Subject: Accelerator card for our video servers

Hello,

We build servers that analyse camera streams, and our customers want more streams per machine. Our networks run on a small 8-bit inference module that we already buy: M.2 2230, key E, 4 TOPS, 3.3 V, 2 W. It slows down above 85 °C. Please design a PCI Express accelerator card that carries these modules and gives at least 28 TOPS. We need 10,000 cards a year.

The card must work in any x16 slot, however the host is set up. It should follow PCIe CEM for a full-height card with a half-length board, two slots wide at most. Other cards sit beside it, so nothing may stand more than 34.8 mm in front of the board or 2.67 mm behind it. Our drive cage starts 200 mm from the bracket's outer face; the power plug may use what is left. Machines ship with the card fitted, so keep it under 600 g.

Our slots have no power to spare. The card takes 12 V from the host's standard 6-pin lead (75 W), and the rack budget allows it 40 W.

It runs at full load day and night in air of up to 55 °C, and the chassis blows no air at it. Moulded parts must be rated V-0. A technician changes the card with the host off, using a screwdriver only, and lifts it out by hand.

We are aiming at a cost of 160 euros a card without the modules. A contract electronics assembler will build it. They have no brazing furnace, and final assembly is done by hand.

Regards,
Server hardware purchasing

# The design

**Eight modules behind one slot**

Seven modules reach 28 TOPS with nothing spare. Eight give 32 and make two equal columns of four. Wiring them straight to the slot would rely on the host splitting its lanes eight ways, and common hosts stop at four. "Any x16 slot" therefore calls for a PCIe switch on the card.

The switch sits in the middle of the board, with a column on each side and the sockets at the columns' inner ends, which keeps the lanes short. At a row pitch of 23 mm the 22 mm modules take 91 mm of the 111.15 mm board height.

The heat budget is 16 W in the modules, 7 W in the switch, 4 W in two fans and 9 W allowed for conversion and small parts. That makes 36 W, or 3 A at 12 V.

**Spending two slots of height**

A single-slot card allows 14.47 mm in front of the board. The sink's base already ends at 6.0 mm, so a 10 mm fan motor would not fit, let alone fins. I take both slots.

A blower at the far end would send all its air out of the bracket. But a 75 mm blower would cover the outer module column and leave about 90 mm for fins. One 90 mm axial fan sweeps 6,360 mm²; two of 74.8 mm sweep 8,790 mm², and one still turns if the other stops. For a card that runs day and night I choose two, blowing down into the fins.

From the board's face the stack is:
- module chips to 3.6 mm
- base from 4.8 to 6.0 mm
- fins to 16.5 mm
- fan spiders from 17.0 to 19.0 mm
- impeller hubs to 30.8 mm
- inlet rings from 32.0 mm to 34.0 mm

That leaves 0.8 mm for errors in the spacers, ears and mouldings. Fins 1.5 mm taller would run 2 K cooler, but they would bring the stack to 35.5 mm, 0.7 mm over the limit.

**Moving 36 W into 55 °C air**

A 10 K air rise needs 36 / (1.1 × 1005 × 10) = 3.3 l/s. Each fan is rated at 25 CFM, or 11.8 l/s, in free air, so the pair has six-sevenths of its flow to lose to the resistance of the fins and outlets. The real loss must still be worked out from the fan's curve.

The sink has 37 copper fins, 0.2 mm thick at 2.46 mm pitch, with about 0.100 m² of surface. Assuming 30 W/m²K, and that all 32 W outside the fans pass through it, it needs 32 / (30 × 0.100) = 11 K.

The cost aim decides the base. Heat pipes or a vapour chamber would spread heat better, but half a column's 4 W, carried 20 mm sideways through 88 × 1.2 mm of copper, loses only 4 × 0.02 / (390 × 0.000106) = 2 K. A flat stamped plate is enough. Copper also takes soft solder directly, where aluminium would need plating or the brazing furnace that the assembler lacks.

The mass limit sets the thickness. Copper is already about 247 g of the card's 510 g, and a 2 mm base would add 135 × 88 × 0.8 × 0.0089 = 85 g and leave only 5 g below the limit.

**Pads squeezed by a fixed amount**

Soft pads take up the height differences between the chips. Six steel spacers hold the base 4.8 mm off the board, so the screws cannot crush anything. The switch's pad is 2.5 mm thick in a 2.0 mm gap, a 20% squeeze. A stack error of 0.2 mm either way gives 12 to 28%.

The module pads are 1.7 mm thick in a 1.2 mm gap, because the modules bend away. At 35 kPa each 10 × 15 mm chip takes about 5 N, which bows its 0.8 mm board by about 0.1 mm. All the pads together push with about 56 N. Two of the spacers stand beside the switch, where a board held only at its corners would bow most.

**Fans built into the cover**

Two framed fans would need a cover round them as well. To serve the cost aim, I buy frameless motors and let one shroud moulding form both wells and both three-armed spiders. The blade tips run 1.3 to 1.5 mm from the well walls. An inlet ring with a 70 mm opening snaps over each fan, under six catches.

The fan leads run in ducts beside the spider arms and through two slotted ribs, clear of the blades, then down past the fins to headers on the board.

**Making room for the power plug**

The 6-pin socket sits at the far end, under the fins' footprint. The base stops at 147 mm from the board's bracket end, 3 mm short of the socket's pins. Nine of the 37 fins are notched from 148.5 mm on, up to 15.0 mm above the board. A 0.5 mm foam guard covers the copper there and leaves 3.1 mm over the socket's latch ramp.

**The bracket as an outlet**

Five slanted vents, each 11 × 19 mm, open about 10 cm² in the bracket. The rest of the air leaves by the shroud's open far end and the 2.2 mm gap along the board.

**What the processes ask for**

- **Board:** FR4, 1.57 mm thick, with edge, key and latch hook to the standard. The edge's 20° bevel isn't in the model yet.
- **Bracket and base:** progressive dies suit 10,000 a year. Thin sheet holds few threads, so the tapped holes get drawn collars.
- **Fins:** stamped from strip, folded to set their own pitch, zipped together and soldered to the base.
- **Shroud and rings:** injection-moulded PC-ABS V0. The shroud has 2 mm walls, 1° of draft and slides for its side screw holes.
- **Impellers:** PBT-GF30 V0, with blades that do not overlap along the axis, so the mould opens straight.
- **Bought:** motors, modules, sockets, switch, pads, spacers and screws. One M2 × 3 screw serves both modules and shroud, which helps hand assembly.

**Order of assembly**

1. Solder the board, plug in and screw down the modules, then fit the bracket.
2. Press the spacers into the base, solder on the fins, and stick on the guard and pads.
3. Fit the impellers to their motors, balance them and add the labels.
4. Screw the fans into the shroud, lay the leads and snap in the rings.
5. Put the sink into the shroud and fit six side screws.
6. Plug in the leads with the cooler lying beside the board. Lower it 3 mm clear of the bracket, whose front lip overhangs the shroud's end, move it in, and set it straight down for the last 6 mm so that the pads are not dragged.
7. Drive six screws from the back.

**Check against the brief**

- **28 TOPS:** met, 32.
- **Any x16 slot:** to be tested on several hosts. The switch divides the lanes itself, but its pin layout is still to be confirmed.
- **Full height, half length, two slots:** met by the board, 167.65 × 111.15 mm, the two-slot bracket and the height in front, which follows.
- **34.8 mm in front:** met, 34.0 mm. Only the bracket's front edge stands further out, at 35.9 mm, as the standard has it. The tallest parts allowed behind a card in the next slot start at 40.64 − 1.57 − 2.67 = 36.4 mm, so 2.4 mm remains. The fans would then draw through a gap of about 5 mm, which must be tested. The 3.1 mm left over the power socket's latch ramp must be tried with a plug.
- **2.67 mm behind:** met by the mechanical pieces as drawn, 2.43 mm at the bracket screws' tips, but not at worst: a screw may be 0.24 mm longer, and a thin board then takes it over. A 0.5 mm washer must go under each head, for 1.93 mm. Only the bracket's top reaches further back, 4.4 mm, as the standard has it. Small parts soldered on the back must be chosen to stay under the limit.
- **200 mm to the drive cage:** met, 174.7 mm. The shroud runs 5.2 mm past the half-length board. That leaves 25.3 mm for the plug and the bend of its lead, which must be tried too.
- **600 g:** met, 510 g, with 90 g left for the board's small parts, which aren't counted yet.
- **40 W from the 6-pin lead:** met on the budget, 36 W. The board's circuit, still to be drawn, must take none of it from the slot.
- **Modules below 85 °C in 55 °C air:** to be tested. Air rise, sink, base and pad add about 10 + 11 + 2 + 3 K, so the chip's face is near 81 °C. The warm air that leaves by the far end stays in the chassis, and any that the fans draw back eats into the 4 K left. If the test shows this, the far end needs a baffle.
- **Running day and night:** to be tested; the fan motors have no life rating yet, and their maker must give one for 55 °C.
- **V-0 mouldings:** met for the shroud, rings and impellers by the grades chosen; to be confirmed for the bought sockets and motors.
- **No brazing furnace:** met, the fins are soft-soldered.
- **Screwdriver-only change:** met for the two screws at the bracket's top; the plug's latch must open by hand in its trial. Lifting by the shroud is to be tested, since the last pair of the base's ears reaches well past its bends. Changing a fan means taking the cooler off, because its lead plugs in underneath.
- **160 euros:** not costed; parts, tools and labour must be priced before release. The flat base, the frameless motors and the shared screws serve it.

design.py (build123d, millimetres) builds the pieces and their assembly, and ends with product, the parts list, where each made piece names the folder of its shop programs. Its other words: bodies: what moves as one, the first standing still; joins: how the copies of a body hold; joints: a tree, each at 0 in the pose drawn; cables: drawn only; order: each copy with the way it comes from, and how far; show: about six seconds of the product at work; stands: false if it is held, hung or bolted down; mounted: what a wall, door or bench holds; part_of: the larger machine; yearly: how many are made in a year; spec: the ratings, loads, sizes and flows of such a product; tools: tool points with their payload.

FILE: design.py
"""Two-slot PCIe x16 inference card: eight M.2 modules under a copper sink, and two fans in a moulded shroud."""
import math

from build123d import *

# Card coordinates: x from the board's bracket end, y up from the finger tips, z out of the component side.

# Main board: PCIe CEM, full height, half length, x16
BOARD_L, BOARD_H, BOARD_T = 167.65, 111.15, 1.57
KEY_X, KEY_W, KEY_H, BEVEL, BEVEL_L = 57.15, 1.9, 8.4, 20, 1.1
TAB_FROM, TAB_TO, EDGE_Y, FOOT_Y = KEY_X - 12.15, KEY_X + 72.15, 12.75, 4.5
HOOK_X, HOOK_L, HOOK_NECK, HOOK_Y, HOOK_H = KEY_X + 74.9, 12.7, 7, 2.95, 5
BRACKET_HOLES, BRACKET_HOLE = [(7.5, 9.35), (7.5, 94.75)], 3.18
MID_X, MID_Y = 77.9, 62
CORNER_HOLES = [(MID_X + dx, MID_Y + dy) for dx in (-61, 61) for dy in (-40.6, 40.6)]
SWITCH_HOLES, SINK_HOLE = [(MID_X - 10, MID_Y + 18.8), (MID_X + 10, MID_Y - 18.8)], 2.4
TEST_HOLES, TEST_HOLE = [(157.3, 79 + 2.54 * k) for k in range(3)], 1
SWITCH_W, SWITCH_H = 21, 2.8

# Modules and their sockets: M.2 2230, key E. A bay's origin is its screw, and its socket lies toward +x
MODULE_L, MODULE_W, MODULE_T, MODULE_Z, MODULE_KEY = 30, 22, 0.8, 1.5, 2.625
ROW_PITCH, COLUMN = 23, 56
BAYS = [(MID_X + side * COLUMN, MID_Y + ROW_PITCH * (row - 1.5), 90 + 90 * side) for side in (-1, 1) for row in range(4)]
PEG_X, PEGS = MODULE_L - 1.75, [(-10, 1.6), (10, 1.1)]
NUT_D, NUT_HOLE = 4.6, 3.6
CHIP_X, CHIP_TOP = 14, 3.6

# Power socket: PCIe 2 x 3. Its origin is the middle pin of the front row
POWER_AT, POWER_PITCH, POWER_PIN, POWER_PEG_X, POWER_PEG = (154.8, 97.7), 4.2, 1.8, 7.3, 3
POWER_PINS = [(-row * POWER_PITCH, k * POWER_PITCH) for row in (0, 1) for k in (1, 0, -1)]
POWER_PEGS = [(POWER_PEG_X, k * POWER_PITCH) for k in (1, -1)]
FAN_HEADERS, PIN_PITCH, LEAD_D = [(81.5, 87), (81.5, 95)], 1, 1.8

# Bracket: PCIe CEM, two slots. It lies flat: x up from the tongues' tips, y is the card's z, z = 0 is its outer face
BRACKET_T, BRACKET_R, BRACKET_H, SLOT_PITCH = 0.86, 0.8, 120.02, 20.32
BRACKET_X, BRACKET_DROP, BRACKET_BACK = KEY_X - 59.05, 15.16, -BOARD_T - 1.27
BRACKET_FRONT = BRACKET_BACK + 18.42 + SLOT_PITCH
TONGUE_W, TONGUE_IN, TONGUE_L, TIP_L, TIP_ANGLE = 10.19, 4.11, 7.27, 5.07, 5
FLANGE_L, FLANGE_BACK, FLANGE_FRONT = 11.43, BRACKET_BACK - 3.17, BRACKET_FRONT - 2.54
SCREW_SLOT, SCREW_SLOT_L, SCREW_OUT = 4.42, 7.5, 5.08
LUG_W, LUG_L, RELIEF, LUG_THREAD, COLLAR_H = 7.95, 12.57, 1.6, 3, 1
LIP_H, LIP_FROM, LIP_TO = 3, 10.5, 114.5
VENT_YS, VENT_W, VENT_SLANT = (23, 36, 49, 68.5, 81.5), 11, 12
VENT_FROM, VENT_TO = 2.5, 21.5

# Shroud, about the middle between its fans
SHROUD_X, SHROUD_L, SHROUD_W, WALL, DRAFT = 86, 173.6, 98, 2, 1
RIM_Z, WEB_Z, CORNER_R = 2.2, 22.5, 7.5
FAN_PITCH, BULGE_R, BULGE_Z, FLARE_R = 85, 41.3, 33.5, 4
WELL_R, WELL_Z, SEAT_Z = 38.9, 17, 32
GROOVES, GROOVE_PITCH, GROOVE_W, GROOVE_DEEP = 25, 3.25, 1, 0.4
SPIDER_R, ARM_W, BOSS_D, BOSS_Z, PILOT = 16.5, 9, 4.6, 14.5, 1.7
SIDE_SCREW_XS, SIDE_SCREW_Z, RECESS_D, RECESS_DEEP, SIDE_HOLE = (17, 82.7, 153), 9.9, 5.7, 0.8, 2.4
WALL_Y = SHROUD_W / 2 - WALL - (SIDE_SCREW_Z - RIM_Z) * math.tan(math.radians(DRAFT))  # inner face, at the screws
RIB_T, RIB_Y, RIB_TOP, EAR_PLAY = 1.2, 45.5, 18.8, 0.06
DUCT_L, DUCT_Y, DUCT_W, DUCT_T, HOOK_XS = 48, 6, 3, 0.9, (8, 14, 20)
DUCT_Z = WELL_Z + DUCT_T + LEAD_D
CLIPS, CLIP_Z = [(0, 14, 10, BULGE_Z), (3, 41, 8, WEB_Z)], 17.5  # x, y, length and the face that each hangs behind

# Inlet rings
RING_IN, RING_R, RING_T = 35, 39.9, 2
BEAD, BEAD_Z, RING_PLAY, PRELOAD, CATCH_W, CATCHES = 0.4, 0.6, 0.1, 0.1, 6, range(30, 360, 60)
RING_TURN = 92

# Fans, from the spider's face. Each: x, the angle of its first foot, the angle of its first blade
FAN_Z = WELL_Z + WALL
FANS = [(SHROUD_X - FAN_PITCH / 2, 0, 9), (SHROUD_X + FAN_PITCH / 2, 180, 33)]
FOOT_R, FOOT_T = 22.5, 1
CUP_D, CUP_TOP, CUP_GRIP, DRIVE_R, DRIVE_D = 32, 10.4, 0.08, 9, 3
BALANCE_R, BALANCE_W, BALANCE_DEEP = 13, 3, 0.5
HUB_D, HUB_LOW, HUB_TOP, LABEL_D, LABEL_T = 35, 2.3, 11.8, 33, 0.2
BLADES, TIP_R, LEAD_Z, TRAIL_Z, CAMBER, BLADE_T, BLADE_EDGE = 9, 37.4, 10.6, 3.1, 0.9, 1.6, 0.9
BLADE_ROWS = [(16, 0, 30), (24, 8, 26), (32, 19, 24), (40, 31, 23)]  # radius, sweep of the leading edge, chord in degrees

# Heat sink
BASE_Z, BASE_T, BASE_R, BASE_FROM, BASE_TO, BASE_W = 4.8, 1.2, 1, 12, 147, 88
EAR_W, EAR_H, EAR_COLLAR, SPACER_D, SPACER_HOLE, SPACER_DEEP = 8, 6, 0.8, 3.6, 3.5, 4.5
PAD_T, PAD_W, PAD_L, PAD_R, SWITCH_PAD_T = 1.7, 14, 86, 1, 2.5  # free sizes: once modules and board have given, all pads are squeezed by a fifth
FIN_T, FIN_PITCH, FIN_FROM, FIN_TO, FIN_Z, FIN_TOP = 0.2, 2.46, 9, 171.4, BASE_Z + BASE_T, 16.5
LOWER_FINS, UPPER_FINS, DIP_Z, DIPS = 28, 9, 13.5, [(144, 91), (72, 24.5)]
NOTCH_X, NOTCH_Z, LOCK_Z, LOCK_H, LOCK_XS, LOCK_L = 148.5, 15, 12.5, 2, (FIN_FROM, 84.5), 6.5
FIN_Y = MID_Y + ((LOWER_FINS + UPPER_FINS - 1) * FIN_PITCH + FIN_T) / 2
GUARD_L, GUARD_W, GUARD_T = 21, 19.5, 0.5

ON_FACE = (Align.CENTER, Align.CENTER, Align.MIN)
UNDER_FACE = (Align.CENTER, Align.CENTER, Align.MAX)


def outline(corners):
    """A face through corners (x, y) or (x, y, radius)."""
    with BuildSketch() as shape:
        Polygon(*[c[:2] for c in corners], align=None)
        for x, y, radius in (c for c in corners if len(c) == 3):
            fillet(shape.vertices().sort_by_distance((x, y, 0))[0], radius)
    return shape.sketch


def edge_flange(at, turn, angle, corners, thickness, radius):
    """A bend and its flange, on the edge of a plate that lies on z = 0. Unturned it runs out along +y; its first and last corners end the bend."""
    start, end = corners[0][0], corners[-1][0]
    axis = Axis((0, 0, thickness + radius if angle > 0 else -radius), (angle, 0, 0))
    with BuildPart() as flange:
        with BuildSketch(Plane.XZ), Locations(((start + end) / 2, thickness / 2)):
            Rectangle(abs(end - start), thickness)
        revolve(axis=axis, revolution_arc=abs(angle))
        add(extrude(outline(corners), thickness, dir=(0, 0, 1), mode=Mode.PRIVATE).rotate(axis, abs(angle)))
    return Pos(*at) * Rot(Z=turn) * flange.part


def tongue(width, length, radius):
    return [(-width / 2, 0), (-width / 2, length, radius), (width / 2, length, radius), (width / 2, 0)]


def bay(x, y, turn):
    return Pos(x, y) * Rot(Z=turn)


def board_outline():
    key, hook_end = KEY_W / 2, HOOK_X + HOOK_L
    return outline([
        (0, FOOT_Y, 0.5), (15, FOOT_Y, 0.5), (15, EDGE_Y, 1), (33.35, EDGE_Y, 1), (33.35, FOOT_Y, 0.5), (41.35, FOOT_Y, 0.5), (41.35, EDGE_Y, 1.8), (TAB_FROM, EDGE_Y, 1.8),
        (TAB_FROM, 0.5), (TAB_FROM + 0.5, 0), (KEY_X - key - 0.5, 0), (KEY_X - key, 0.5), (KEY_X - key, KEY_H, 0.9), (KEY_X + key, KEY_H, 0.9),
        (KEY_X + key, 0.5), (KEY_X + key + 0.5, 0), (TAB_TO - 0.5, 0), (TAB_TO, 0.5), (TAB_TO, 9, 1.3), (HOOK_X, 9, 1.3),
        (HOOK_X, HOOK_Y + 0.5), (HOOK_X + 0.5, HOOK_Y), (hook_end - 1.4, HOOK_Y), (hook_end, HOOK_Y + 2.4), (hook_end, HOOK_Y + HOOK_H),
        (HOOK_X + HOOK_NECK, HOOK_Y + HOOK_H, 1.75), (HOOK_X + HOOK_NECK, EDGE_Y, 1.75), (BOARD_L, EDGE_Y, 0.5), (BOARD_L, BOARD_H, 0.5), (0, BOARD_H, 0.5)])


def make_main_board():
    with BuildPart() as board:
        with BuildSketch():
            add(board_outline())
            for places, d in ((BRACKET_HOLES, BRACKET_HOLE), (CORNER_HOLES + SWITCH_HOLES, SINK_HOLE), (TEST_HOLES, TEST_HOLE)):
                with Locations(*places):
                    Circle(d / 2, mode=Mode.SUBTRACT)
            with Locations(*[bay(*b) for b in BAYS]):
                Circle(NUT_HOLE / 2, mode=Mode.SUBTRACT)
                for y, d in PEGS:
                    with Locations((PEG_X, y)):
                        Circle(d / 2, mode=Mode.SUBTRACT)
            for places, d in ((POWER_PINS, POWER_PIN), (POWER_PEGS, POWER_PEG)):
                with Locations(POWER_AT), Locations(*places):
                    Circle(d / 2, mode=Mode.SUBTRACT)
        extrude(amount=BOARD_T)
    return board.part


def bracket_sheet():
    """The bracket's plate, and its flanges: place, turn, angle, corners."""
    bend = BRACKET_T + BRACKET_R
    top, front, root, shoulder = BRACKET_H - BRACKET_R, BRACKET_FRONT - bend, BRACKET_R - BOARD_T, TONGUE_L + TONGUE_IN
    a, b, c, d = [BRACKET_BACK + TONGUE_IN + slot + side for slot in (0, SLOT_PITCH) for side in (0, TONGUE_W)]
    low, high = [y + BRACKET_DROP for _, y in BRACKET_HOLES]
    near, far, deep = LUG_W / 2, LUG_W / 2 + RELIEF, root + 0.8
    relief = lambda x: [(x - far, BRACKET_BACK, 0.8), (x - far, deep, 0.7), (x - near, deep, 0.7), (x - near, root), (x + near, root), (x + near, deep, 0.7), (x + far, deep, 0.7)]
    plate = [(TIP_L, a), (TONGUE_L, a), (shoulder, BRACKET_BACK), *relief(low), (low + far, BRACKET_BACK, 0.8), *relief(high),
             (high + far, FLANGE_BACK + RELIEF), (high + far + RELIEF, FLANGE_BACK), (top, FLANGE_BACK), (top, FLANGE_FRONT), (top - 2.3, FLANGE_FRONT),
             (top - 2.3 - front + FLANGE_FRONT, front), (TONGUE_L + front - d, front), (TONGUE_L, d), (TIP_L, d), (TIP_L, c), (TONGUE_L, c),
             (shoulder, c - TONGUE_IN, 1), (shoulder, b + TONGUE_IN, 1), (TONGUE_L, b), (TIP_L, b)]
    out, slot, half = FLANGE_L - BRACKET_R, SCREW_OUT - BRACKET_R, SCREW_SLOT / 2
    notch = lambda y: [(-y - 3.7, out), (-y - 1.5, out - 3.8, 0.5), (-y + 1.5, out - 3.8, 0.5), (-y + 3.7, out)]  # its corners are cut, not turned down
    flange = [(-FLANGE_FRONT, 0), (-FLANGE_FRONT, out, 1.9), *notch(BRACKET_FRONT - 12.45), *notch(BRACKET_FRONT - 12.45 - SLOT_PITCH), (-FLANGE_BACK, out, 1.9),
              (-FLANGE_BACK, slot + half), (-BRACKET_BACK - half, slot + half, 2.2), (-BRACKET_BACK - half, slot - half, 2.2), (-FLANGE_BACK, slot - half), (-FLANGE_BACK, 0)]
    return plate, [((top, 0), -90, -90, flange),
                   (((LIP_FROM + LIP_TO) / 2, front), 0, 90, tongue(LIP_TO - LIP_FROM, LIP_H - bend, 1)),
                   *[((x, root), 180, 90, tongue(LUG_W, LUG_L - bend, 1.27)) for x in (low, high)],
                   *[((TIP_L, y + TONGUE_W / 2), 90, -TIP_ANGLE, tongue(TONGUE_W, TIP_L - 0.1, 1.9)) for y in (a, c)]]


def vent(y):
    """The corners of an exhaust window in the bracket."""
    x, lean = y + BRACKET_DROP, (VENT_TO - VENT_FROM) / 2 * math.tan(math.radians(VENT_SLANT))
    return [(x + side * VENT_W / 2 + end * lean, z, 1) for side, end, z in ((-1, -1, VENT_FROM), (1, -1, VENT_FROM), (1, 1, VENT_TO), (-1, 1, VENT_TO))]


def make_bracket():
    plate, flanges = bracket_sheet()
    with BuildPart() as bracket:
        with BuildSketch():
            add(outline(plate))
            add([outline(vent(y)) for y in VENT_YS], mode=Mode.SUBTRACT)
        extrude(amount=BRACKET_T)
        for flange in flanges:
            add(edge_flange(*flange, BRACKET_T, BRACKET_R))
        with BuildSketch(Plane.YZ.offset(BRACKET_H)), Locations((BRACKET_BACK + SLOT_PITCH, -SCREW_OUT)):
            SlotOverall(SCREW_SLOT_L, SCREW_SLOT)
        extrude(amount=BRACKET_T, mode=Mode.SUBTRACT)
        with Locations(Plane.XZ.offset(BOARD_T)), Locations(*[(y + BRACKET_DROP, x - BRACKET_X) for x, y in BRACKET_HOLES]):  # drawn collars, tapped M3
            Cylinder((LUG_THREAD + BRACKET_T) / 2, BRACKET_T + COLLAR_H, align=ON_FACE)
            Cylinder(LUG_THREAD / 2, BRACKET_T + COLLAR_H, align=ON_FACE, mode=Mode.SUBTRACT)
    return bracket.part


def base_sheet():
    """The sink's base plate, and its six ears. The last pair reaches on beyond the plate's end."""
    half, root = BASE_W / 2, WALL_Y - BASE_T - BASE_R - EAR_PLAY
    xs = [*SIDE_SCREW_XS[:2], BASE_TO - EAR_W / 2 - 1]
    side = [(BASE_FROM, half), *[(x + dx * EAR_W / 2, y) for x in xs for dx, y in ((-1, half), (-1, root), (1, root), (1, half))], (BASE_TO, half)]
    reach = SIDE_SCREW_XS[2] + EAR_W / 2 - xs[2]
    flag = [(-EAR_W / 2, 0), (-EAR_W / 2, EAR_H, 1), (reach, EAR_H, 1), (reach, 0.3, 1), (EAR_W / 2, 0.3), (EAR_W / 2, 0)]
    ears = list(zip(xs, [tongue(EAR_W, EAR_H, 1)] * 2 + [flag]))
    return ([(x, -y) for x, y in side] + side[::-1],
            [((x, root), 0, 90, ear) for x, ear in ears] + [((x, -root), 180, 90, [(-u, *rest) for u, *rest in ear]) for x, ear in ears])


def make_sink_base():
    plate, ears = base_sheet()
    with BuildPart() as base:
        extrude(outline(plate), BASE_T, dir=(0, 0, 1))
        for ear in ears:
            add(edge_flange(*ear, BASE_T, BASE_R))
        with Locations(*[(x, y - MID_Y) for x, y in CORNER_HOLES + SWITCH_HOLES]):
            Hole(SPACER_HOLE / 2)
        with Locations(*[Pos(x, side * (WALL_Y - EAR_PLAY), SIDE_SCREW_Z - BASE_Z) * Rot(X=90 * side) for side in (1, -1) for x in SIDE_SCREW_XS]):  # drawn collars, tapped M2
            Cylinder((2 + BASE_T) / 2, BASE_T + EAR_COLLAR, align=ON_FACE)
            Cylinder(2 / 2, BASE_T + EAR_COLLAR, align=ON_FACE, mode=Mode.SUBTRACT)
    return base.part


def fin_sheet(notched):
    """A fin's outline, with a dip under each fan's bosses, and the edges that are folded to the next fin."""
    dips = [corner for high, low in DIPS for corner in ((high, FIN_TOP), (high, DIP_Z), (low, DIP_Z), (low, FIN_TOP))]
    foot = [(NOTCH_X, FIN_Z), (NOTCH_X, NOTCH_Z), (FIN_TO, NOTCH_Z)] if notched else [(FIN_TO, FIN_Z)]
    end = foot[1:] if notched else [(FIN_TO, LOCK_Z), (FIN_TO, LOCK_Z + LOCK_H)]
    return [(FIN_FROM, FIN_Z), *foot, (FIN_TO, FIN_TOP), *dips, (FIN_FROM, FIN_TOP)], [[(FIN_FROM, FIN_Z), foot[0]], end, *[[(x + LOCK_L, FIN_TOP), (x, FIN_TOP)] for x in LOCK_XS]]


def fin_stack(notched, count, length):
    corners, folds = fin_sheet(notched)
    with BuildPart() as stack:
        fin = extrude(outline(corners), FIN_T, dir=(0, 0, 1), mode=Mode.PRIVATE)
        with Locations(*[(0, 0, k * FIN_PITCH) for k in range(count)]):
            add(fin)
        with BuildSketch():
            for a, b in folds:
                run = Vector(b) - Vector(a)
                with Locations(Pos(*a) * Rot(Z=math.degrees(math.atan2(run.Y, run.X)))):
                    Rectangle(run.length, FIN_T, align=Align.MIN)
        extrude(amount=length)
    return stack.part


def make_lower_fins():
    return fin_stack(False, LOWER_FINS, (LOWER_FINS - 1) * FIN_PITCH + FIN_T)


def make_upper_fins():
    return fin_stack(True, UPPER_FINS, UPPER_FINS * FIN_PITCH)


def pad(length, width, thickness):
    with BuildPart() as piece:
        with BuildSketch():
            RectangleRounded(length, width, PAD_R)
        extrude(amount=thickness)
    return piece.part


def make_module_pad():
    return pad(PAD_W, PAD_L, PAD_T)


def make_switch_pad():
    return pad(SWITCH_W - 1, SWITCH_W - 1, SWITCH_PAD_T)


def make_socket_guard():
    return pad(GUARD_L, GUARD_W, GUARD_T)


def channel(length, width, top, radius):
    """A drafted block from the shroud's rim up to top, with its long top edges rounded."""
    with BuildPart() as block:
        with BuildSketch(Plane.XY.offset(RIM_Z)):
            Rectangle(length, width)
        extrude(amount=top - RIM_Z, taper=DRAFT)
        fillet(block.edges().filter_by(Axis.X).group_by(Axis.Z)[-1], radius)
    return block.part


def shroud_body():
    """The shroud's outside: the channel, and the grooved bulge round both fans."""
    with BuildPart() as body:
        add(channel(SHROUD_L + 10, SHROUD_W, WEB_Z, CORNER_R))
        with BuildSketch(Plane.XY.offset(BULGE_Z)):
            SlotCenterToCenter(FAN_PITCH, 2 * BULGE_R)
        extrude(amount=WELL_Z - BULGE_Z, taper=-1.5)
        fillet([e for e in body.edges(Select.NEW) if abs(e.center().Z - WEB_Z) < 0.5], FLARE_R)
        with BuildSketch(Plane.XY.offset(RIM_Z)):
            Rectangle(SHROUD_L, SHROUD_W + 10)
        extrude(amount=BULGE_Z, taper=DRAFT, mode=Mode.INTERSECT)
        with BuildPart(mode=Mode.SUBTRACT):
            with BuildSketch(Plane.YZ.offset(-FAN_PITCH / 2)), Locations((0, BULGE_Z)), GridLocations(GROOVE_PITCH, 0, GROOVES, 1):
                Polygon((0, -GROOVE_DEEP), (GROOVE_W / 2, 0), (-GROOVE_W / 2, 0), align=None)
            extrude(amount=FAN_PITCH)
            with GridLocations(FAN_PITCH, 0, 2, 1):
                Cylinder(BULGE_R + 0.1, BULGE_Z, align=ON_FACE, mode=Mode.SUBTRACT)
    return body.part


def fan_well():
    """The room for one fan and its ring, open to the front. The ring's bead snaps under six catches."""
    seat, floor = RING_R + BEAD + RING_PLAY, WELL_R - (SEAT_Z - FAN_Z) * math.tan(math.radians(DRAFT))
    with BuildPart() as well:
        with BuildSketch(Plane.XZ):
            Polygon((0, FAN_Z), (floor, FAN_Z), (WELL_R, SEAT_Z), (seat, SEAT_Z), (seat, BULGE_Z), (0, BULGE_Z), align=None)
        revolve(axis=Axis.Z)
        for angle in CATCHES:
            with Locations(Rot(Z=angle) * Pos(RING_R, 0, SEAT_Z)):
                Box(1, CATCH_W - 1, RING_T, align=(Align.MIN, Align.CENTER, Align.MIN), mode=Mode.SUBTRACT)
    return well.part


def catch_grooves():
    """A groove under each catch, for the steel that forms it. The catch's sloped underside presses the ring onto its seat, and lets it be pried out."""
    outer, inner, under = BULGE_R - 0.2, RING_R + BEAD + RING_PLAY + 0.3, SEAT_Z + BEAD_Z - PRELOAD
    with BuildPart() as grooves:
        with BuildSketch(Plane.XY.offset(WELL_Z)), Locations(*[Rot(Z=angle) * Pos(WELL_R + 1, 0) for angle in CATCHES]):
            Rectangle(CATCH_W, CATCH_W)
        extrude(amount=BULGE_Z - WELL_Z, taper=DRAFT)
        with BuildSketch(Plane.XZ):
            Polygon((0, WELL_Z), (outer, WELL_Z), (outer - 0.1, WEB_Z - WALL), (inner, WEB_Z - WALL), (inner - 0.3, under), (RING_R + BEAD, under),
                    (RING_R - BEAD, under + 2 * BEAD), (0, under + 2 * BEAD), align=None)
        revolve(axis=Axis.Z, mode=Mode.INTERSECT)
    return grooves.part

def lead_way():
    """The room in the ducts, open to the back, which carry each fan's lead beside an arm to the middle; and the windows over the hooks that keep it in."""
    hooks = [(side * x, DUCT_Y + (-1) ** k * DUCT_W / 4) for side in (1, -1) for k, x in enumerate(HOOK_XS)]
    with BuildPart() as windows, Locations((0, 0, WELL_Z + DUCT_T)), Locations(*hooks):
        Box(DUCT_W, DUCT_W / 2, LEAD_D + DUCT_T, align=ON_FACE)
    with BuildPart() as room:
        with BuildSketch(Plane.XY.offset(WELL_Z)):
            with Locations((0, DUCT_Y)):
                Rectangle(DUCT_L, DUCT_W)
                Rectangle(7, 5, align=(Align.CENTER, Align.MIN))
            with Locations(*hooks):
                Rectangle(DUCT_W, DUCT_W / 2, mode=Mode.SUBTRACT)
        extrude(amount=DUCT_Z - WELL_Z)
    return room.part, windows.part


def make_shroud():
    fans = [Pos(x - SHROUD_X, 0) * Rot(Z=turn) for x, turn, _ in FANS]
    with BuildPart() as shroud:
        add(shroud_body())
        with BuildPart(mode=Mode.SUBTRACT):  # the hollow, which leaves a lip at the far end, and the walls of the wells
            with Locations((-WALL, 0)):
                add(channel(SHROUD_L, SHROUD_W - 2 * WALL, WEB_Z - WALL, CORNER_R - WALL))
            add(channel(SHROUD_L + 10, SHROUD_W - 2 * WALL, WELL_Z, 3))
            with BuildSketch(Plane.XY.offset(WELL_Z)), Locations(*fans):
                Circle(WELL_R + WALL - 0.3)
            extrude(amount=WEB_Z - WELL_Z, taper=-DRAFT, mode=Mode.SUBTRACT)
            with BuildSketch(Plane.XY.offset(WEB_Z - WALL)) as pocket:
                Rectangle(FAN_PITCH, 2 * (BULGE_R - WALL) + 0.6)
                with Locations(*fans):
                    Circle(WELL_R + WALL - 0.2, mode=Mode.SUBTRACT)
                fillet(pocket.vertices(), 0.7)
            extrude(amount=BULGE_Z - WEB_Z, taper=DRAFT)
            with BuildSketch(Plane.XY.offset(RIM_Z)):  # a lead-in for the sink's ears
                Rectangle(SHROUD_L - 16, SHROUD_W - 2 * WALL + 1)
            extrude(amount=1.5, taper=25)
        with BuildSketch(Plane.XY.offset(BULGE_Z - WALL)), Locations(*fans), Locations(*[Rot(Z=angle) * Pos(WELL_R + WALL, 0) for angle in (CATCHES[0], CATCHES[-1])]):
            Rectangle(2.4, CATCH_W + 2.4)  # walls behind the catches that lie between the fans
        extrude(amount=WELL_Z + WALL - BULGE_Z, taper=DRAFT)
        with Locations(*fans):
            add(fan_well(), mode=Mode.SUBTRACT)
        with BuildSketch(Plane.XY.offset(WELL_Z)), Locations(*fans):  # windows, which leave a spider of three arms
            Circle(WELL_R - 0.3)
            Circle(SPIDER_R, mode=Mode.SUBTRACT)
            with PolarLocations(WELL_R / 2, 3):
                Rectangle(WELL_R, ARM_W, mode=Mode.SUBTRACT)
        extrude(amount=WALL, mode=Mode.SUBTRACT)
        with Locations(*fans):
            add(catch_grooves(), mode=Mode.SUBTRACT)
        with GridLocations((DUCT_L + 7) / 2, 0, 2, 1), Locations((0, DUCT_Y, WELL_Z)):
            Box((DUCT_L - 7) / 2, DUCT_W + 2, DUCT_Z + DUCT_T - WELL_Z, align=ON_FACE)
        add(list(lead_way()), mode=Mode.SUBTRACT)
        for x, y, length, face in CLIPS:  # slotted ribs that pinch both leads, over the fins' smooth fold
            with BuildSketch(Plane.XY.offset(face - WALL + 0.2)), Locations((x, y)):
                Rectangle(length, RIB_T)
            extrude(amount=CLIP_Z - face + WALL - 0.2, taper=0.5)
            with Locations((x, y, CLIP_Z)):
                Box(2 * LEAD_D - 0.1, RIB_T, WEB_Z - WALL - CLIP_Z, align=ON_FACE, mode=Mode.SUBTRACT)
        first, _, last = SIDE_SCREW_XS
        for xs, foot in (((first, last), FIN_Z + BASE_R + EAR_H), ([first + side * (EAR_W + RIB_T + 0.2) / 2 for side in (1, -1)], SIDE_SCREW_Z)):  # ribs that land on the ears, and flank the first pair
            with BuildSketch(Plane.XY.offset(RIB_TOP)), Locations(*[(x - SHROUD_X, side * (RIB_Y + 1)) for x in xs for side in (1, -1)]):
                Rectangle(RIB_T, 2)
            extrude(amount=foot - RIB_TOP, taper=0.5)
        with Locations(*fans), PolarLocations(FOOT_R, 3), Locations((0, 0, BOSS_Z)):
            Cylinder(BOSS_D / 2, WELL_Z - BOSS_Z, align=ON_FACE)
            Cylinder(PILOT / 2, FAN_Z - BOSS_Z, align=ON_FACE, mode=Mode.SUBTRACT)
        for side in (1, -1):
            with Locations(*[Pos(x - SHROUD_X, side * (WALL_Y + WALL), SIDE_SCREW_Z) * Rot(X=-90 * side) for x in SIDE_SCREW_XS]):
                CounterBoreHole(SIDE_HOLE / 2, RECESS_D / 2, RECESS_DEEP, depth=WALL + 1)
    return shroud.part


def make_inlet_ring():
    with BuildPart() as ring:
        with BuildSketch(Plane.XZ):
            add(outline([(RING_IN, 0), (RING_R, 0), (RING_R + BEAD, BEAD), (RING_R + BEAD, BEAD_Z), (RING_R, BEAD_Z + BEAD), (RING_R, RING_T, 0.3), (RING_IN, RING_T, 0.6)]))
        revolve(axis=Axis.Z)
        with Locations(Rot(Z=CATCHES[1] - RING_TURN) * Pos(RING_R - 0.1, 0)):  # a key, which drops into a catch's groove
            Box(1, CATCH_W - 0.65, 1.2, align=(Align.MAX, Align.CENTER, Align.MAX))
    return ring.part


def blade(under=False):
    """One blade, lofted through cambered sections; or the room under its camber line, which the mould's core fills."""
    with BuildPart() as body:
        for radius, sweep, chord in BLADE_ROWS:
            lead, trail = [Vector(radius, 0).rotate(Axis.Z, angle) for angle in (sweep, sweep - chord)]
            run = trail - lead
            line = lambda side: [(0, LEAD_Z + side * BLADE_EDGE), (run.length / 2, (LEAD_Z + TRAIL_Z) / 2 + CAMBER + side * BLADE_T), (run.length, TRAIL_Z + side * BLADE_EDGE)]
            with BuildSketch(Plane(lead, run, run.cross(Vector(0, 0, 1)))):
                with BuildLine():
                    back = ThreePointArc(line(0 if under else 0.5))
                    if under:
                        Polyline(back @ 1, (run.length + 0.3, TRAIL_Z - 0.3), (run.length + 0.4, 1), (-0.8, 1), (-0.3, LEAD_Z), back @ 0)
                    else:
                        face = ThreePointArc(line(-0.5))
                        Line(back @ 0, face @ 0)
                        Line(back @ 1, face @ 1)
                make_face()
        loft()
    return body.part


def make_impeller():
    with BuildPart() as impeller:
        with BuildSketch(Plane.XY.offset(HUB_LOW)):
            Circle(HUB_D / 2)
        extrude(amount=HUB_TOP - HUB_LOW, taper=0.6)
        fillet(impeller.edges().sort_by(Axis.Z)[-1], 0.8)
        with BuildPart(mode=Mode.SUBTRACT):  # under the blades the hub is drafted the other way
            with PolarLocations(0, BLADES):
                add(blade(under=True))
            Cone(HUB_D / 2 - 0.3, HUB_D / 2 - 0.15, HUB_TOP, align=ON_FACE, mode=Mode.SUBTRACT)
        with PolarLocations(0, BLADES):
            add(blade())
        Cylinder(TIP_R, HUB_TOP + 1, align=ON_FACE, mode=Mode.INTERSECT)
        with BuildPart(mode=Mode.SUBTRACT):  # nine ribs are pressed on the rotor's cup and centre the hub, with glue between them
            Cone(CUP_D / 2 + 0.2, CUP_D / 2 + 0.1, CUP_TOP, align=ON_FACE)
            with Locations((0, 0, HUB_LOW + 1)), PolarLocations((CUP_D - CUP_GRIP) / 2, BLADES):
                Box(1, 1.5, CUP_TOP, align=(Align.MIN, Align.CENTER, Align.MIN), mode=Mode.SUBTRACT)
        with Locations((0, 0, CUP_TOP)), PolarLocations(DRIVE_R, 3):  # drive pegs
            Cone(DRIVE_D / 2 - 0.5, DRIVE_D / 2 - 0.1, 1, align=UNDER_FACE)
        with BuildSketch(Plane.XY.offset(HUB_TOP)):  # a groove under the label for balancing putty
            Circle(BALANCE_R + BALANCE_W / 2)
            Circle(BALANCE_R - BALANCE_W / 2, mode=Mode.SUBTRACT)
        extrude(amount=-BALANCE_DEEP, mode=Mode.SUBTRACT)
    return impeller.part


def make_hub_label():
    with BuildPart() as label:
        Cylinder(LABEL_D / 2, LABEL_T, align=ON_FACE)
    return label.part


def make_fan_stator():
    with BuildPart() as stator:
        with BuildSketch():
            Circle(SPIDER_R)
            with PolarLocations(FOOT_R / 2, 3):
                SlotCenterToCenter(FOOT_R, 6)
            with PolarLocations(FOOT_R, 3):
                Circle(1.15, mode=Mode.SUBTRACT)
        extrude(amount=FOOT_T)
        Cylinder(CUP_D / 2 - 2.5, CUP_TOP - 1.2, align=ON_FACE)
        with Locations((0, 0, FOOT_T)):
            Cylinder(1.53, CUP_TOP, align=ON_FACE, mode=Mode.SUBTRACT)
    return stator.part


def make_fan_rotor():
    with BuildPart() as rotor:
        with BuildSketch(Plane.XZ):
            add(outline([(0, FOOT_T), (1.5, FOOT_T), (1.5, CUP_TOP - 0.8), (CUP_D / 2 - 2, CUP_TOP - 0.8), (CUP_D / 2 - 2, HUB_LOW), (CUP_D / 2, HUB_LOW), (CUP_D / 2, CUP_TOP, 0.8), (0, CUP_TOP)]))
        revolve(axis=Axis.Z)
        with PolarLocations(DRIVE_R, 3):
            Hole(DRIVE_D / 2)
    return rotor.part


def make_switch():
    with BuildPart() as chip:
        Box(SWITCH_W, SWITCH_W, SWITCH_H, align=ON_FACE)
    return chip.part


def make_module():
    """M.2 2230, key E."""
    with BuildPart() as module:
        with BuildSketch(Plane.XY.offset(MODULE_Z)):
            Rectangle(MODULE_L - 4, MODULE_W, align=(Align.MIN, Align.CENTER))
            Rectangle(MODULE_L, 19.85, align=(Align.MIN, Align.CENTER))
            Circle(1.75, mode=Mode.SUBTRACT)
            with Locations((MODULE_L, MODULE_KEY)):
                SlotOverall(7, 1.2, mode=Mode.SUBTRACT)
        extrude(amount=MODULE_T)
        with Locations((CHIP_X, 0, CHIP_TOP)):
            Box(10, 15, CHIP_TOP - MODULE_Z - MODULE_T, align=UNDER_FACE)
    return module.part


def make_module_socket():
    """M.2 key E, 3.2 high."""
    with BuildPart() as socket:
        with Locations((PEG_X + 1.5, 0)):
            Box(7, MODULE_W - 0.1, 3.2, align=ON_FACE)
        with BuildSketch(Plane.XY.offset(MODULE_Z)):
            Rectangle(2 * MODULE_L, 20, align=Align.CENTER)
            with Locations((MODULE_L, MODULE_KEY)):
                Rectangle(5.5, 1.1, mode=Mode.SUBTRACT)
        extrude(amount=MODULE_T + 0.05, mode=Mode.SUBTRACT)
        for y, d in PEGS:
            with Locations((PEG_X, y)):
                Cylinder(d / 2 - 0.05, 0.8, align=UNDER_FACE)
    return socket.part


def make_power_socket():
    """PCIe 2 x 3, right-angled, with the ramp for the plug's latch on top. The keys of its cavities are left off"""
    mouth, high = 13.9, 10
    with BuildPart() as socket:
        with Locations((mouth, 0)):
            Box(12.8, 13.8, high, align=(Align.MAX, Align.CENTER, Align.MIN))
        with BuildSketch(Plane.XZ):
            Polygon((mouth - 4.5, high), (mouth - 1, high), (mouth - 4.5, high + 1.4), align=None)
        extrude(amount=1.7, both=True)
        with BuildSketch(Plane.YZ.offset(mouth)), Locations((0, high / 2)), GridLocations(POWER_PITCH, POWER_PITCH, 3, 2):
            Rectangle(3.7, 3.7)
        extrude(amount=-10, mode=Mode.SUBTRACT)
        for x, y in POWER_PINS:
            z = (high - POWER_PITCH) / 2 - x
            with Locations((x, y, z + 0.55)):
                Box(1.1, 1.1, z + 4, align=UNDER_FACE)
                Box(mouth - 2.5 - x, 1.1, 1.1, align=(Align.MIN, Align.CENTER, Align.MAX))
        with Locations(*POWER_PEGS):
            Cylinder(POWER_PEG / 2 - 0.05, 3, align=UNDER_FACE)
    return socket.part


def nut(d, length, spigot=0, spigot_length=0, blind=0):
    """A round standoff tapped M2, standing on z = 0."""
    with BuildPart() as standoff:
        Cylinder(d / 2, length, align=ON_FACE)
        if spigot:
            Cylinder(spigot / 2, spigot_length, align=UNDER_FACE)
        Hole(2 / 2, blind or None)
    return standoff.part


def screw(d, length, head_d, head_h, crown):
    """A cross-recessed screw; its head bears on z = 0."""
    with BuildPart() as piece:
        Cylinder(head_d / 2, head_h, align=ON_FACE)
        fillet(piece.edges().sort_by(Axis.Z)[-1], crown)
        Cylinder(d / 2, length, align=UNDER_FACE)
        with BuildSketch(Plane.XY.offset(head_h)), PolarLocations(0, 2, angular_range=180):
            Rectangle(1.1 * d, 0.25 * d)
        extrude(amount=-0.7 * head_h, mode=Mode.SUBTRACT)
    return piece.part


CARD = Plane((0, 0, BRACKET_DROP), (1, 0, 0), (0, -1, 0)).location  # the card stands on its bracket's tongues, fans toward -y
BEHIND, FRONT, UP, DOWN = [0, 1, 0], [0, -1, 0], [0, 0, 1], [0, 0, -1]
FAN_MOTOR = "fan motor 12 V 2 W 25 CFM 30 Pa, brushless outer rotor 32 x 10 on three feet, 3000 rpm, PWM, sleeved four-core lead"  # flow and pressure are those of the whole fan, with its impeller
WAFER_SCREW = "wafer-head screw M2 x 3, head 4.5"


def spot(x, y, z):
    """A point of the card, in the product's frame."""
    return [x, -z, y + BRACKET_DROP]


def thread(male, start, end, pitch=0.4, d=2):
    return {"male": male, "d": d, "pitch": pitch, "from": [0, 0, start], "to": [0, 0, end]}


def copies(name, count):
    return [f"{name}-{k + 1}" for k in range(count)]


def fan_lead(fan_x, header):
    """A fan's four cores in their sleeve: through its duct and both clips, down between fins and shroud, and in a loop of slack under the sink to its header."""
    side, (x, y), edge = math.copysign(1, fan_x - SHROUD_X), header, MID_Y + WALL_Y - 1.2
    middle, low, high, inward = SHROUD_X + side * LEAD_D / 2, DUCT_Z - LEAD_D / 2, WEB_Z - WALL - 1, [-side, 0, 0]
    down, loop = middle + CLIPS[1][0], (edge - 5.5 - side - y) / 2
    way = [(fan_x - side * (SPIDER_R - 1.5), MID_Y + DUCT_Y, FAN_Z + 0.3, inward), (SHROUD_X + side * DUCT_L / 2, MID_Y + DUCT_Y, low, inward), (SHROUD_X + side * 5, MID_Y + DUCT_Y, low, inward),
           (middle, MID_Y + DUCT_Y + 4, low, UP), *[(middle + dx, MID_Y + dy, high, UP) for dx, dy, *_ in CLIPS],
           (down, edge, FIN_TOP - 0.8, BEHIND), (down, edge, FIN_Z, BEHIND), (down, edge - 3, 2, DOWN),
           (x - 4, y + 2 * loop, 2, [-1, 0, 0]), (x - 4 - loop, y + loop, 2, DOWN), (x - 4, y, 1.5, [1, 0, 0])]
    cores = [(0.6, [*way, (x - 1, y + (pin - 1.5) * PIN_PITCH, 1.5, [1, 0, 0])]) for pin in range(4)]
    return [{"d": d, "finish": "black plastic", "through": [["card", spot(*at), heading] for *at, heading in run]} for d, run in ((LEAD_D, way), *cores)]


product = {
    "name": "PCIe inference accelerator card",
    "yearly": 10000,
    "part_of": "server or workstation",
    "stands": False,
    "mounted": ["Bracket-1"],
    "pieces": {
        "Main board": {"folder": "main_board", "material": "FR4", "finish": "black plastic"},
        "Bracket": {"folder": "bracket", "material": "steel DC01", "finish": "black paint",
                    "threads": [{"male": False, "d": LUG_THREAD, "pitch": 0.5, "from": [y + BRACKET_DROP, -BOARD_T, x - BRACKET_X], "to": [y + BRACKET_DROP, -BOARD_T - BRACKET_T - COLLAR_H, x - BRACKET_X]} for x, y in BRACKET_HOLES]},
        "Sink base": {"folder": "sink_base", "material": "copper", "finish": "copper"},
        "Lower fins": {"folder": "lower_fins", "material": "copper", "finish": "copper"},
        "Upper fins": {"folder": "upper_fins", "material": "copper", "finish": "copper"},
        "Socket guard": {"folder": "socket_guard", "material": "foam", "finish": "grey rubber"},
        "Shroud": {"folder": "shroud", "material": "PC-ABS V0", "finish": "#2c2c30 plastic"},
        "Inlet ring": {"folder": "inlet_ring", "material": "PC-ABS V0", "finish": "#66666c plastic"},
        "Impeller": {"folder": "impeller", "material": "PBT-GF30 V0", "finish": "black plastic"},
        "Hub label": {"folder": "hub_label", "material": "PET", "finish": "#38383c plastic"},
        "Fan stator": {"bought": FAN_MOTOR, "material": "plastic, steel and copper", "finish": "black plastic", "grams": 12},
        "Fan rotor": {"bought": FAN_MOTOR, "material": "steel", "finish": "zinc steel", "grams": 10},
        "PCIe switch": {"bought": "PCIe 3.0 switch chip, BGA 21 x 21, 7 W", "material": "silicon in epoxy", "finish": "black plastic", "grams": 3},
        "Module": {"bought": "M.2 2230 key E inference module, 4 TOPS, 3.3 V 2 W", "material": "FR4 and silicon", "finish": "#1c2a4a plastic", "grams": 3},
        "Module socket": {"bought": "M.2 key E socket, 67 contacts, 3.2 high", "material": "LCP and phosphor bronze", "finish": "black plastic", "grams": 0.8},
        "Module pad": {"bought": "thermal pad 14 x 86 x 1.7, ceramic-filled silicone, 6 W/mK, 35 kPa at 20%", "material": "silicone", "finish": "grey rubber", "grams": 4.5},
        "Switch pad": {"bought": "thermal pad 20 x 20 x 2.5, ceramic-filled silicone, 6 W/mK, 35 kPa at 20%", "material": "silicone", "finish": "grey rubber", "grams": 2.5},
        "Power socket": {"bought": "PCIe 6-pin power socket, 4.2 pitch, right-angled, 12 V 75 W", "material": "nylon and tinned brass", "finish": "black plastic", "grams": 3},
        "Module standoff": {"bought": "solder standoff M2 x 1.5", "material": "brass", "finish": "tin", "grams": 0.25, "threads": [thread(False, MODULE_Z, -1.4)]},
        "Sink spacer": {"bought": "blind self-clinching standoff M2 x 6", "material": "steel", "finish": "zinc steel", "grams": 0.3, "threads": [thread(False, 0, SPACER_DEEP)]},
        # All machine screws are bought with a nylon locking patch, and those in the shroud are tightened to 0.06 Nm
        "Module screw": {"bought": WAFER_SCREW, "material": "steel", "finish": "nickel", "grams": 0.16, "threads": [thread(True, 0, -3)]},
        "Shroud screw": {"bought": WAFER_SCREW, "material": "steel", "finish": "nickel", "grams": 0.16, "threads": [thread(True, 0, -3)]},
        "Fan screw": {"bought": "thread-forming wafer-head screw 2 x 5, head 3.5", "material": "steel", "finish": "blackened steel", "grams": 0.2, "threads": [thread(True, 0, -5, -0.8)]},
        "Switch screw": {"bought": "wafer-head screw M2 x 5, head 7", "material": "steel", "finish": "nickel", "grams": 0.35, "threads": [thread(True, 0, -5)]},
        "Sink screw": {"bought": "ISO7045 M2x5", "finish": "blackened steel"},
        "Bracket screw": {"bought": "ISO7045 M3x4", "finish": "blackened steel"},
    },
    "bodies": {"card": ["Main board-1"], **{f"rotor {k}": [f"Fan rotor-{k}", f"Impeller-{k}", f"Hub label-{k}"] for k in (1, 2)}},
    "joins": [*[[part, "Main board-1", "solder"] for part in ["PCIe switch-1", "Power socket-1", *copies("Module socket", 8), *copies("Module standoff", 8)]],
              *[[spacer, "Sink base-1", "press"] for spacer in copies("Sink spacer", 6)],
              ["Lower fins-1", "Sink base-1", "solder"], ["Upper fins-1", "Sink base-1", "solder"], ["Socket guard-1", "Upper fins-1", "glue"],
              *[[pad, "Sink base-1", "glue"] for pad in ["Switch pad-1", *copies("Module pad", 2)]],  # the pads cling by their own tack
              *[join for k in (1, 2) for join in ([f"Impeller-{k}", f"Fan rotor-{k}", "press"], [f"Impeller-{k}", f"Fan rotor-{k}", "glue"],
                                                    [f"Hub label-{k}", f"Impeller-{k}", "glue"], [f"Inlet ring-{k}", "Shroud-1", "snap"])]],
    "joints": [{"name": f"fan {k}", "type": "hinge", "on": "card", "moves": f"rotor {k}", "at": spot(x, MID_Y, FAN_Z), "axis": FRONT} for k, (x, *_) in enumerate(FANS, 1)],
    "cables": [cable for (x, *_), header in zip(FANS, FAN_HEADERS) for cable in fan_lead(x, header)],  # the leads' plugs are left off
    "order": [
        {"put": ["Main board-1"]},
        {"put": ["PCIe switch-1", "Power socket-1", *copies("Module socket", 8), *copies("Module standoff", 8)], "from": FRONT, "travel": 15},
        {"put": copies("Module", 8)[:4], "path": [[-5, 0, 0], [0, -15, 0]]},  # modules go in at 20 degrees and are then pressed flat
        {"put": copies("Module", 8)[4:], "path": [[5, 0, 0], [0, -15, 0]]},
        {"put": copies("Module screw", 8), "from": FRONT, "travel": 15},
        {"put": ["Bracket-1"], "from": [-1, 0, 0], "travel": 20},
        {"put": copies("Bracket screw", 2), "from": FRONT, "travel": 40},
        {"group": "heat sink", "steps": [
            {"put": ["Sink base-1"]},
            {"put": copies("Sink spacer", 6), "from": FRONT, "travel": 15},
            {"put": ["Lower fins-1"], "from": FRONT, "travel": 15},
            {"put": ["Upper fins-1"], "from": FRONT, "travel": 15},
            {"put": ["Socket guard-1", "Switch pad-1", *copies("Module pad", 2)], "from": BEHIND, "travel": 20}]},
        *[{"group": f"fan unit {k}", "steps": [  # each fan is balanced to G6.3 before its label goes on
            {"put": [f"Fan stator-{k}", f"Fan rotor-{k}"]},
            {"put": [f"Impeller-{k}"], "from": FRONT, "travel": 15},
            {"put": [f"Hub label-{k}"], "from": FRONT, "travel": 10}]} for k in (1, 2)],
        {"group": "cooler", "steps": [
            {"put": ["Shroud-1"]},
            *[{"put": [f"@fan unit {k}"], "from": FRONT, "travel": 20} for k in (1, 2)],
            {"put": copies("Fan screw", 6), "from": FRONT, "travel": 25},  # between the blades, with the rotor turned to suit
            {"put": copies("Inlet ring", 2), "from": FRONT, "travel": 10},
            {"put": ["@heat sink"], "from": BEHIND, "travel": 25},  # after the leads are laid in their ducts and clips
            {"put": copies("Shroud screw", 6)[:3], "from": UP, "travel": 10},
            {"put": copies("Shroud screw", 6)[3:], "from": DOWN, "travel": 10}]},
        {"put": ["@cooler"], "path": [[0, -6, 0], [3, 0, 0], [0, -35, 0]]},  # the leads are plugged in first, with the cooler lying open beside the board
        {"put": copies("Sink screw", 4) + copies("Switch screw", 2), "from": BEHIND, "travel": 15}],
    "show": [{"light": True, "seconds": 0.5}, {"move": {"fan 1": 360, "fan 2": 360}, "seconds": 1.5}, {"move": {"fan 1": 2160, "fan 2": 2160}, "seconds": 4, "steady": True}],
    "spec": {"size": [186.3, 41.9, 126.3], "grams": 510, "volts": 12, "watts": 36,
             "mates": [["Main board-1", "PCIe card"], ["Bracket-1", "PCIe bracket"], ["Module-1", "M.2 card"]],  # the bracket is the standard's two-slot one
             "swap": {"pull": UP, "grip": "Shroud-1", "tools": True},
             "air": {"in": FRONT, "watts": 36, "rise": 10, "inlet": 55}},
}

if __name__ == "__main__":
    bays = [CARD * bay(*b) for b in BAYS]
    stators = [CARD * Pos(x, MID_Y, FAN_Z) * Rot(Z=turn) for x, turn, _ in FANS]
    rotors = [CARD * Pos(x, MID_Y, FAN_Z) * Rot(Z=turn) for x, _, turn in FANS]
    fins = CARD * Pos(0, FIN_Y) * Rot(X=90)
    socket, module, module_nut, spacer = make_module_socket(), make_module(), nut(NUT_D, MODULE_Z, NUT_HOLE - 0.1, 1.4), nut(SPACER_D, FIN_Z, blind=SPACER_DEEP)
    stator, rotor, impeller, label, ring = make_fan_stator(), make_fan_rotor(), make_impeller(), make_hub_label(), make_inlet_ring()
    wafer_screw, fan_screw, sink_screw = screw(2, 3, 4.5, 0.8, 0.3), screw(2, 5, 3.5, 0.8, 0.3), screw(2, 5, 4, 1.6, 1)
    switch_screw, bracket_screw = screw(2, 5, 7, 0.8, 0.3), screw(LUG_THREAD, 4, 5.6, 2.4, 1.3)

    assembly = Compound(children=[
        CARD * Pos(0, 0, -BOARD_T) * make_main_board(),  # Main board-1
        CARD * Pos(MID_X, MID_Y) * make_switch(),  # PCIe switch-1
        CARD * Pos(*POWER_AT) * make_power_socket(),  # Power socket-1
        *[place * socket for place in bays],  # Module socket
        *[place * module_nut for place in bays],  # Module standoff
        *[place * module for place in bays],  # Module
        *[place * Pos(0, 0, MODULE_Z + MODULE_T) * wafer_screw for place in bays],  # Module screw
        CARD * Plane((BRACKET_X, -BRACKET_DROP, 0), (0, 1, 0), (1, 0, 0)).location * make_bracket(),  # Bracket-1
        *[CARD * Pos(*at) * bracket_screw for at in BRACKET_HOLES],  # Bracket screw
        CARD * Pos(0, MID_Y, BASE_Z) * make_sink_base(),  # Sink base-1
        *[CARD * Pos(*at) * spacer for at in CORNER_HOLES + SWITCH_HOLES],  # Sink spacer
        fins * make_upper_fins(),  # Upper fins-1
        fins * Pos(0, 0, UPPER_FINS * FIN_PITCH) * make_lower_fins(),  # Lower fins-1
        CARD * Pos(FIN_TO - GUARD_L / 2, FIN_Y - FIN_PITCH - GUARD_W / 2, NOTCH_Z - GUARD_T) * make_socket_guard(),  # Socket guard-1
        *[CARD * Pos(MID_X + side * (COLUMN - CHIP_X), MID_Y, BASE_Z - PAD_T) * make_module_pad() for side in (-1, 1)],  # Module pad
        CARD * Pos(MID_X, MID_Y, BASE_Z - SWITCH_PAD_T) * make_switch_pad(),  # Switch pad-1
        *[CARD * Pos(*at, -BOARD_T) * Rot(X=180) * sink_screw for at in CORNER_HOLES],  # Sink screw
        *[CARD * Pos(*at, -BOARD_T) * Rot(X=180) * switch_screw for at in SWITCH_HOLES],  # Switch screw
        CARD * Pos(SHROUD_X, MID_Y) * make_shroud(),  # Shroud-1
        *[CARD * Pos(x, MID_Y + side * (WALL_Y + WALL - RECESS_DEEP), SIDE_SCREW_Z) * Rot(X=-90 * side) * wafer_screw for side in (1, -1) for x in SIDE_SCREW_XS],  # Shroud screw
        *[place * stator for place in stators],  # Fan stator
        *[place * rotor for place in rotors],  # Fan rotor
        *[place * impeller for place in rotors],  # Impeller
        *[place * Pos(0, 0, HUB_TOP) * label for place in rotors],  # Hub label
        *[place * Rot(Z=120 * k) * Pos(FOOT_R, 0, FOOT_T) * fan_screw for place in stators for k in range(3)],  # Fan screw
        *[CARD * Pos(x, MID_Y, SEAT_Z) * Rot(Z=RING_TURN) * ring for x, *_ in FANS],  # Inlet ring
    ])
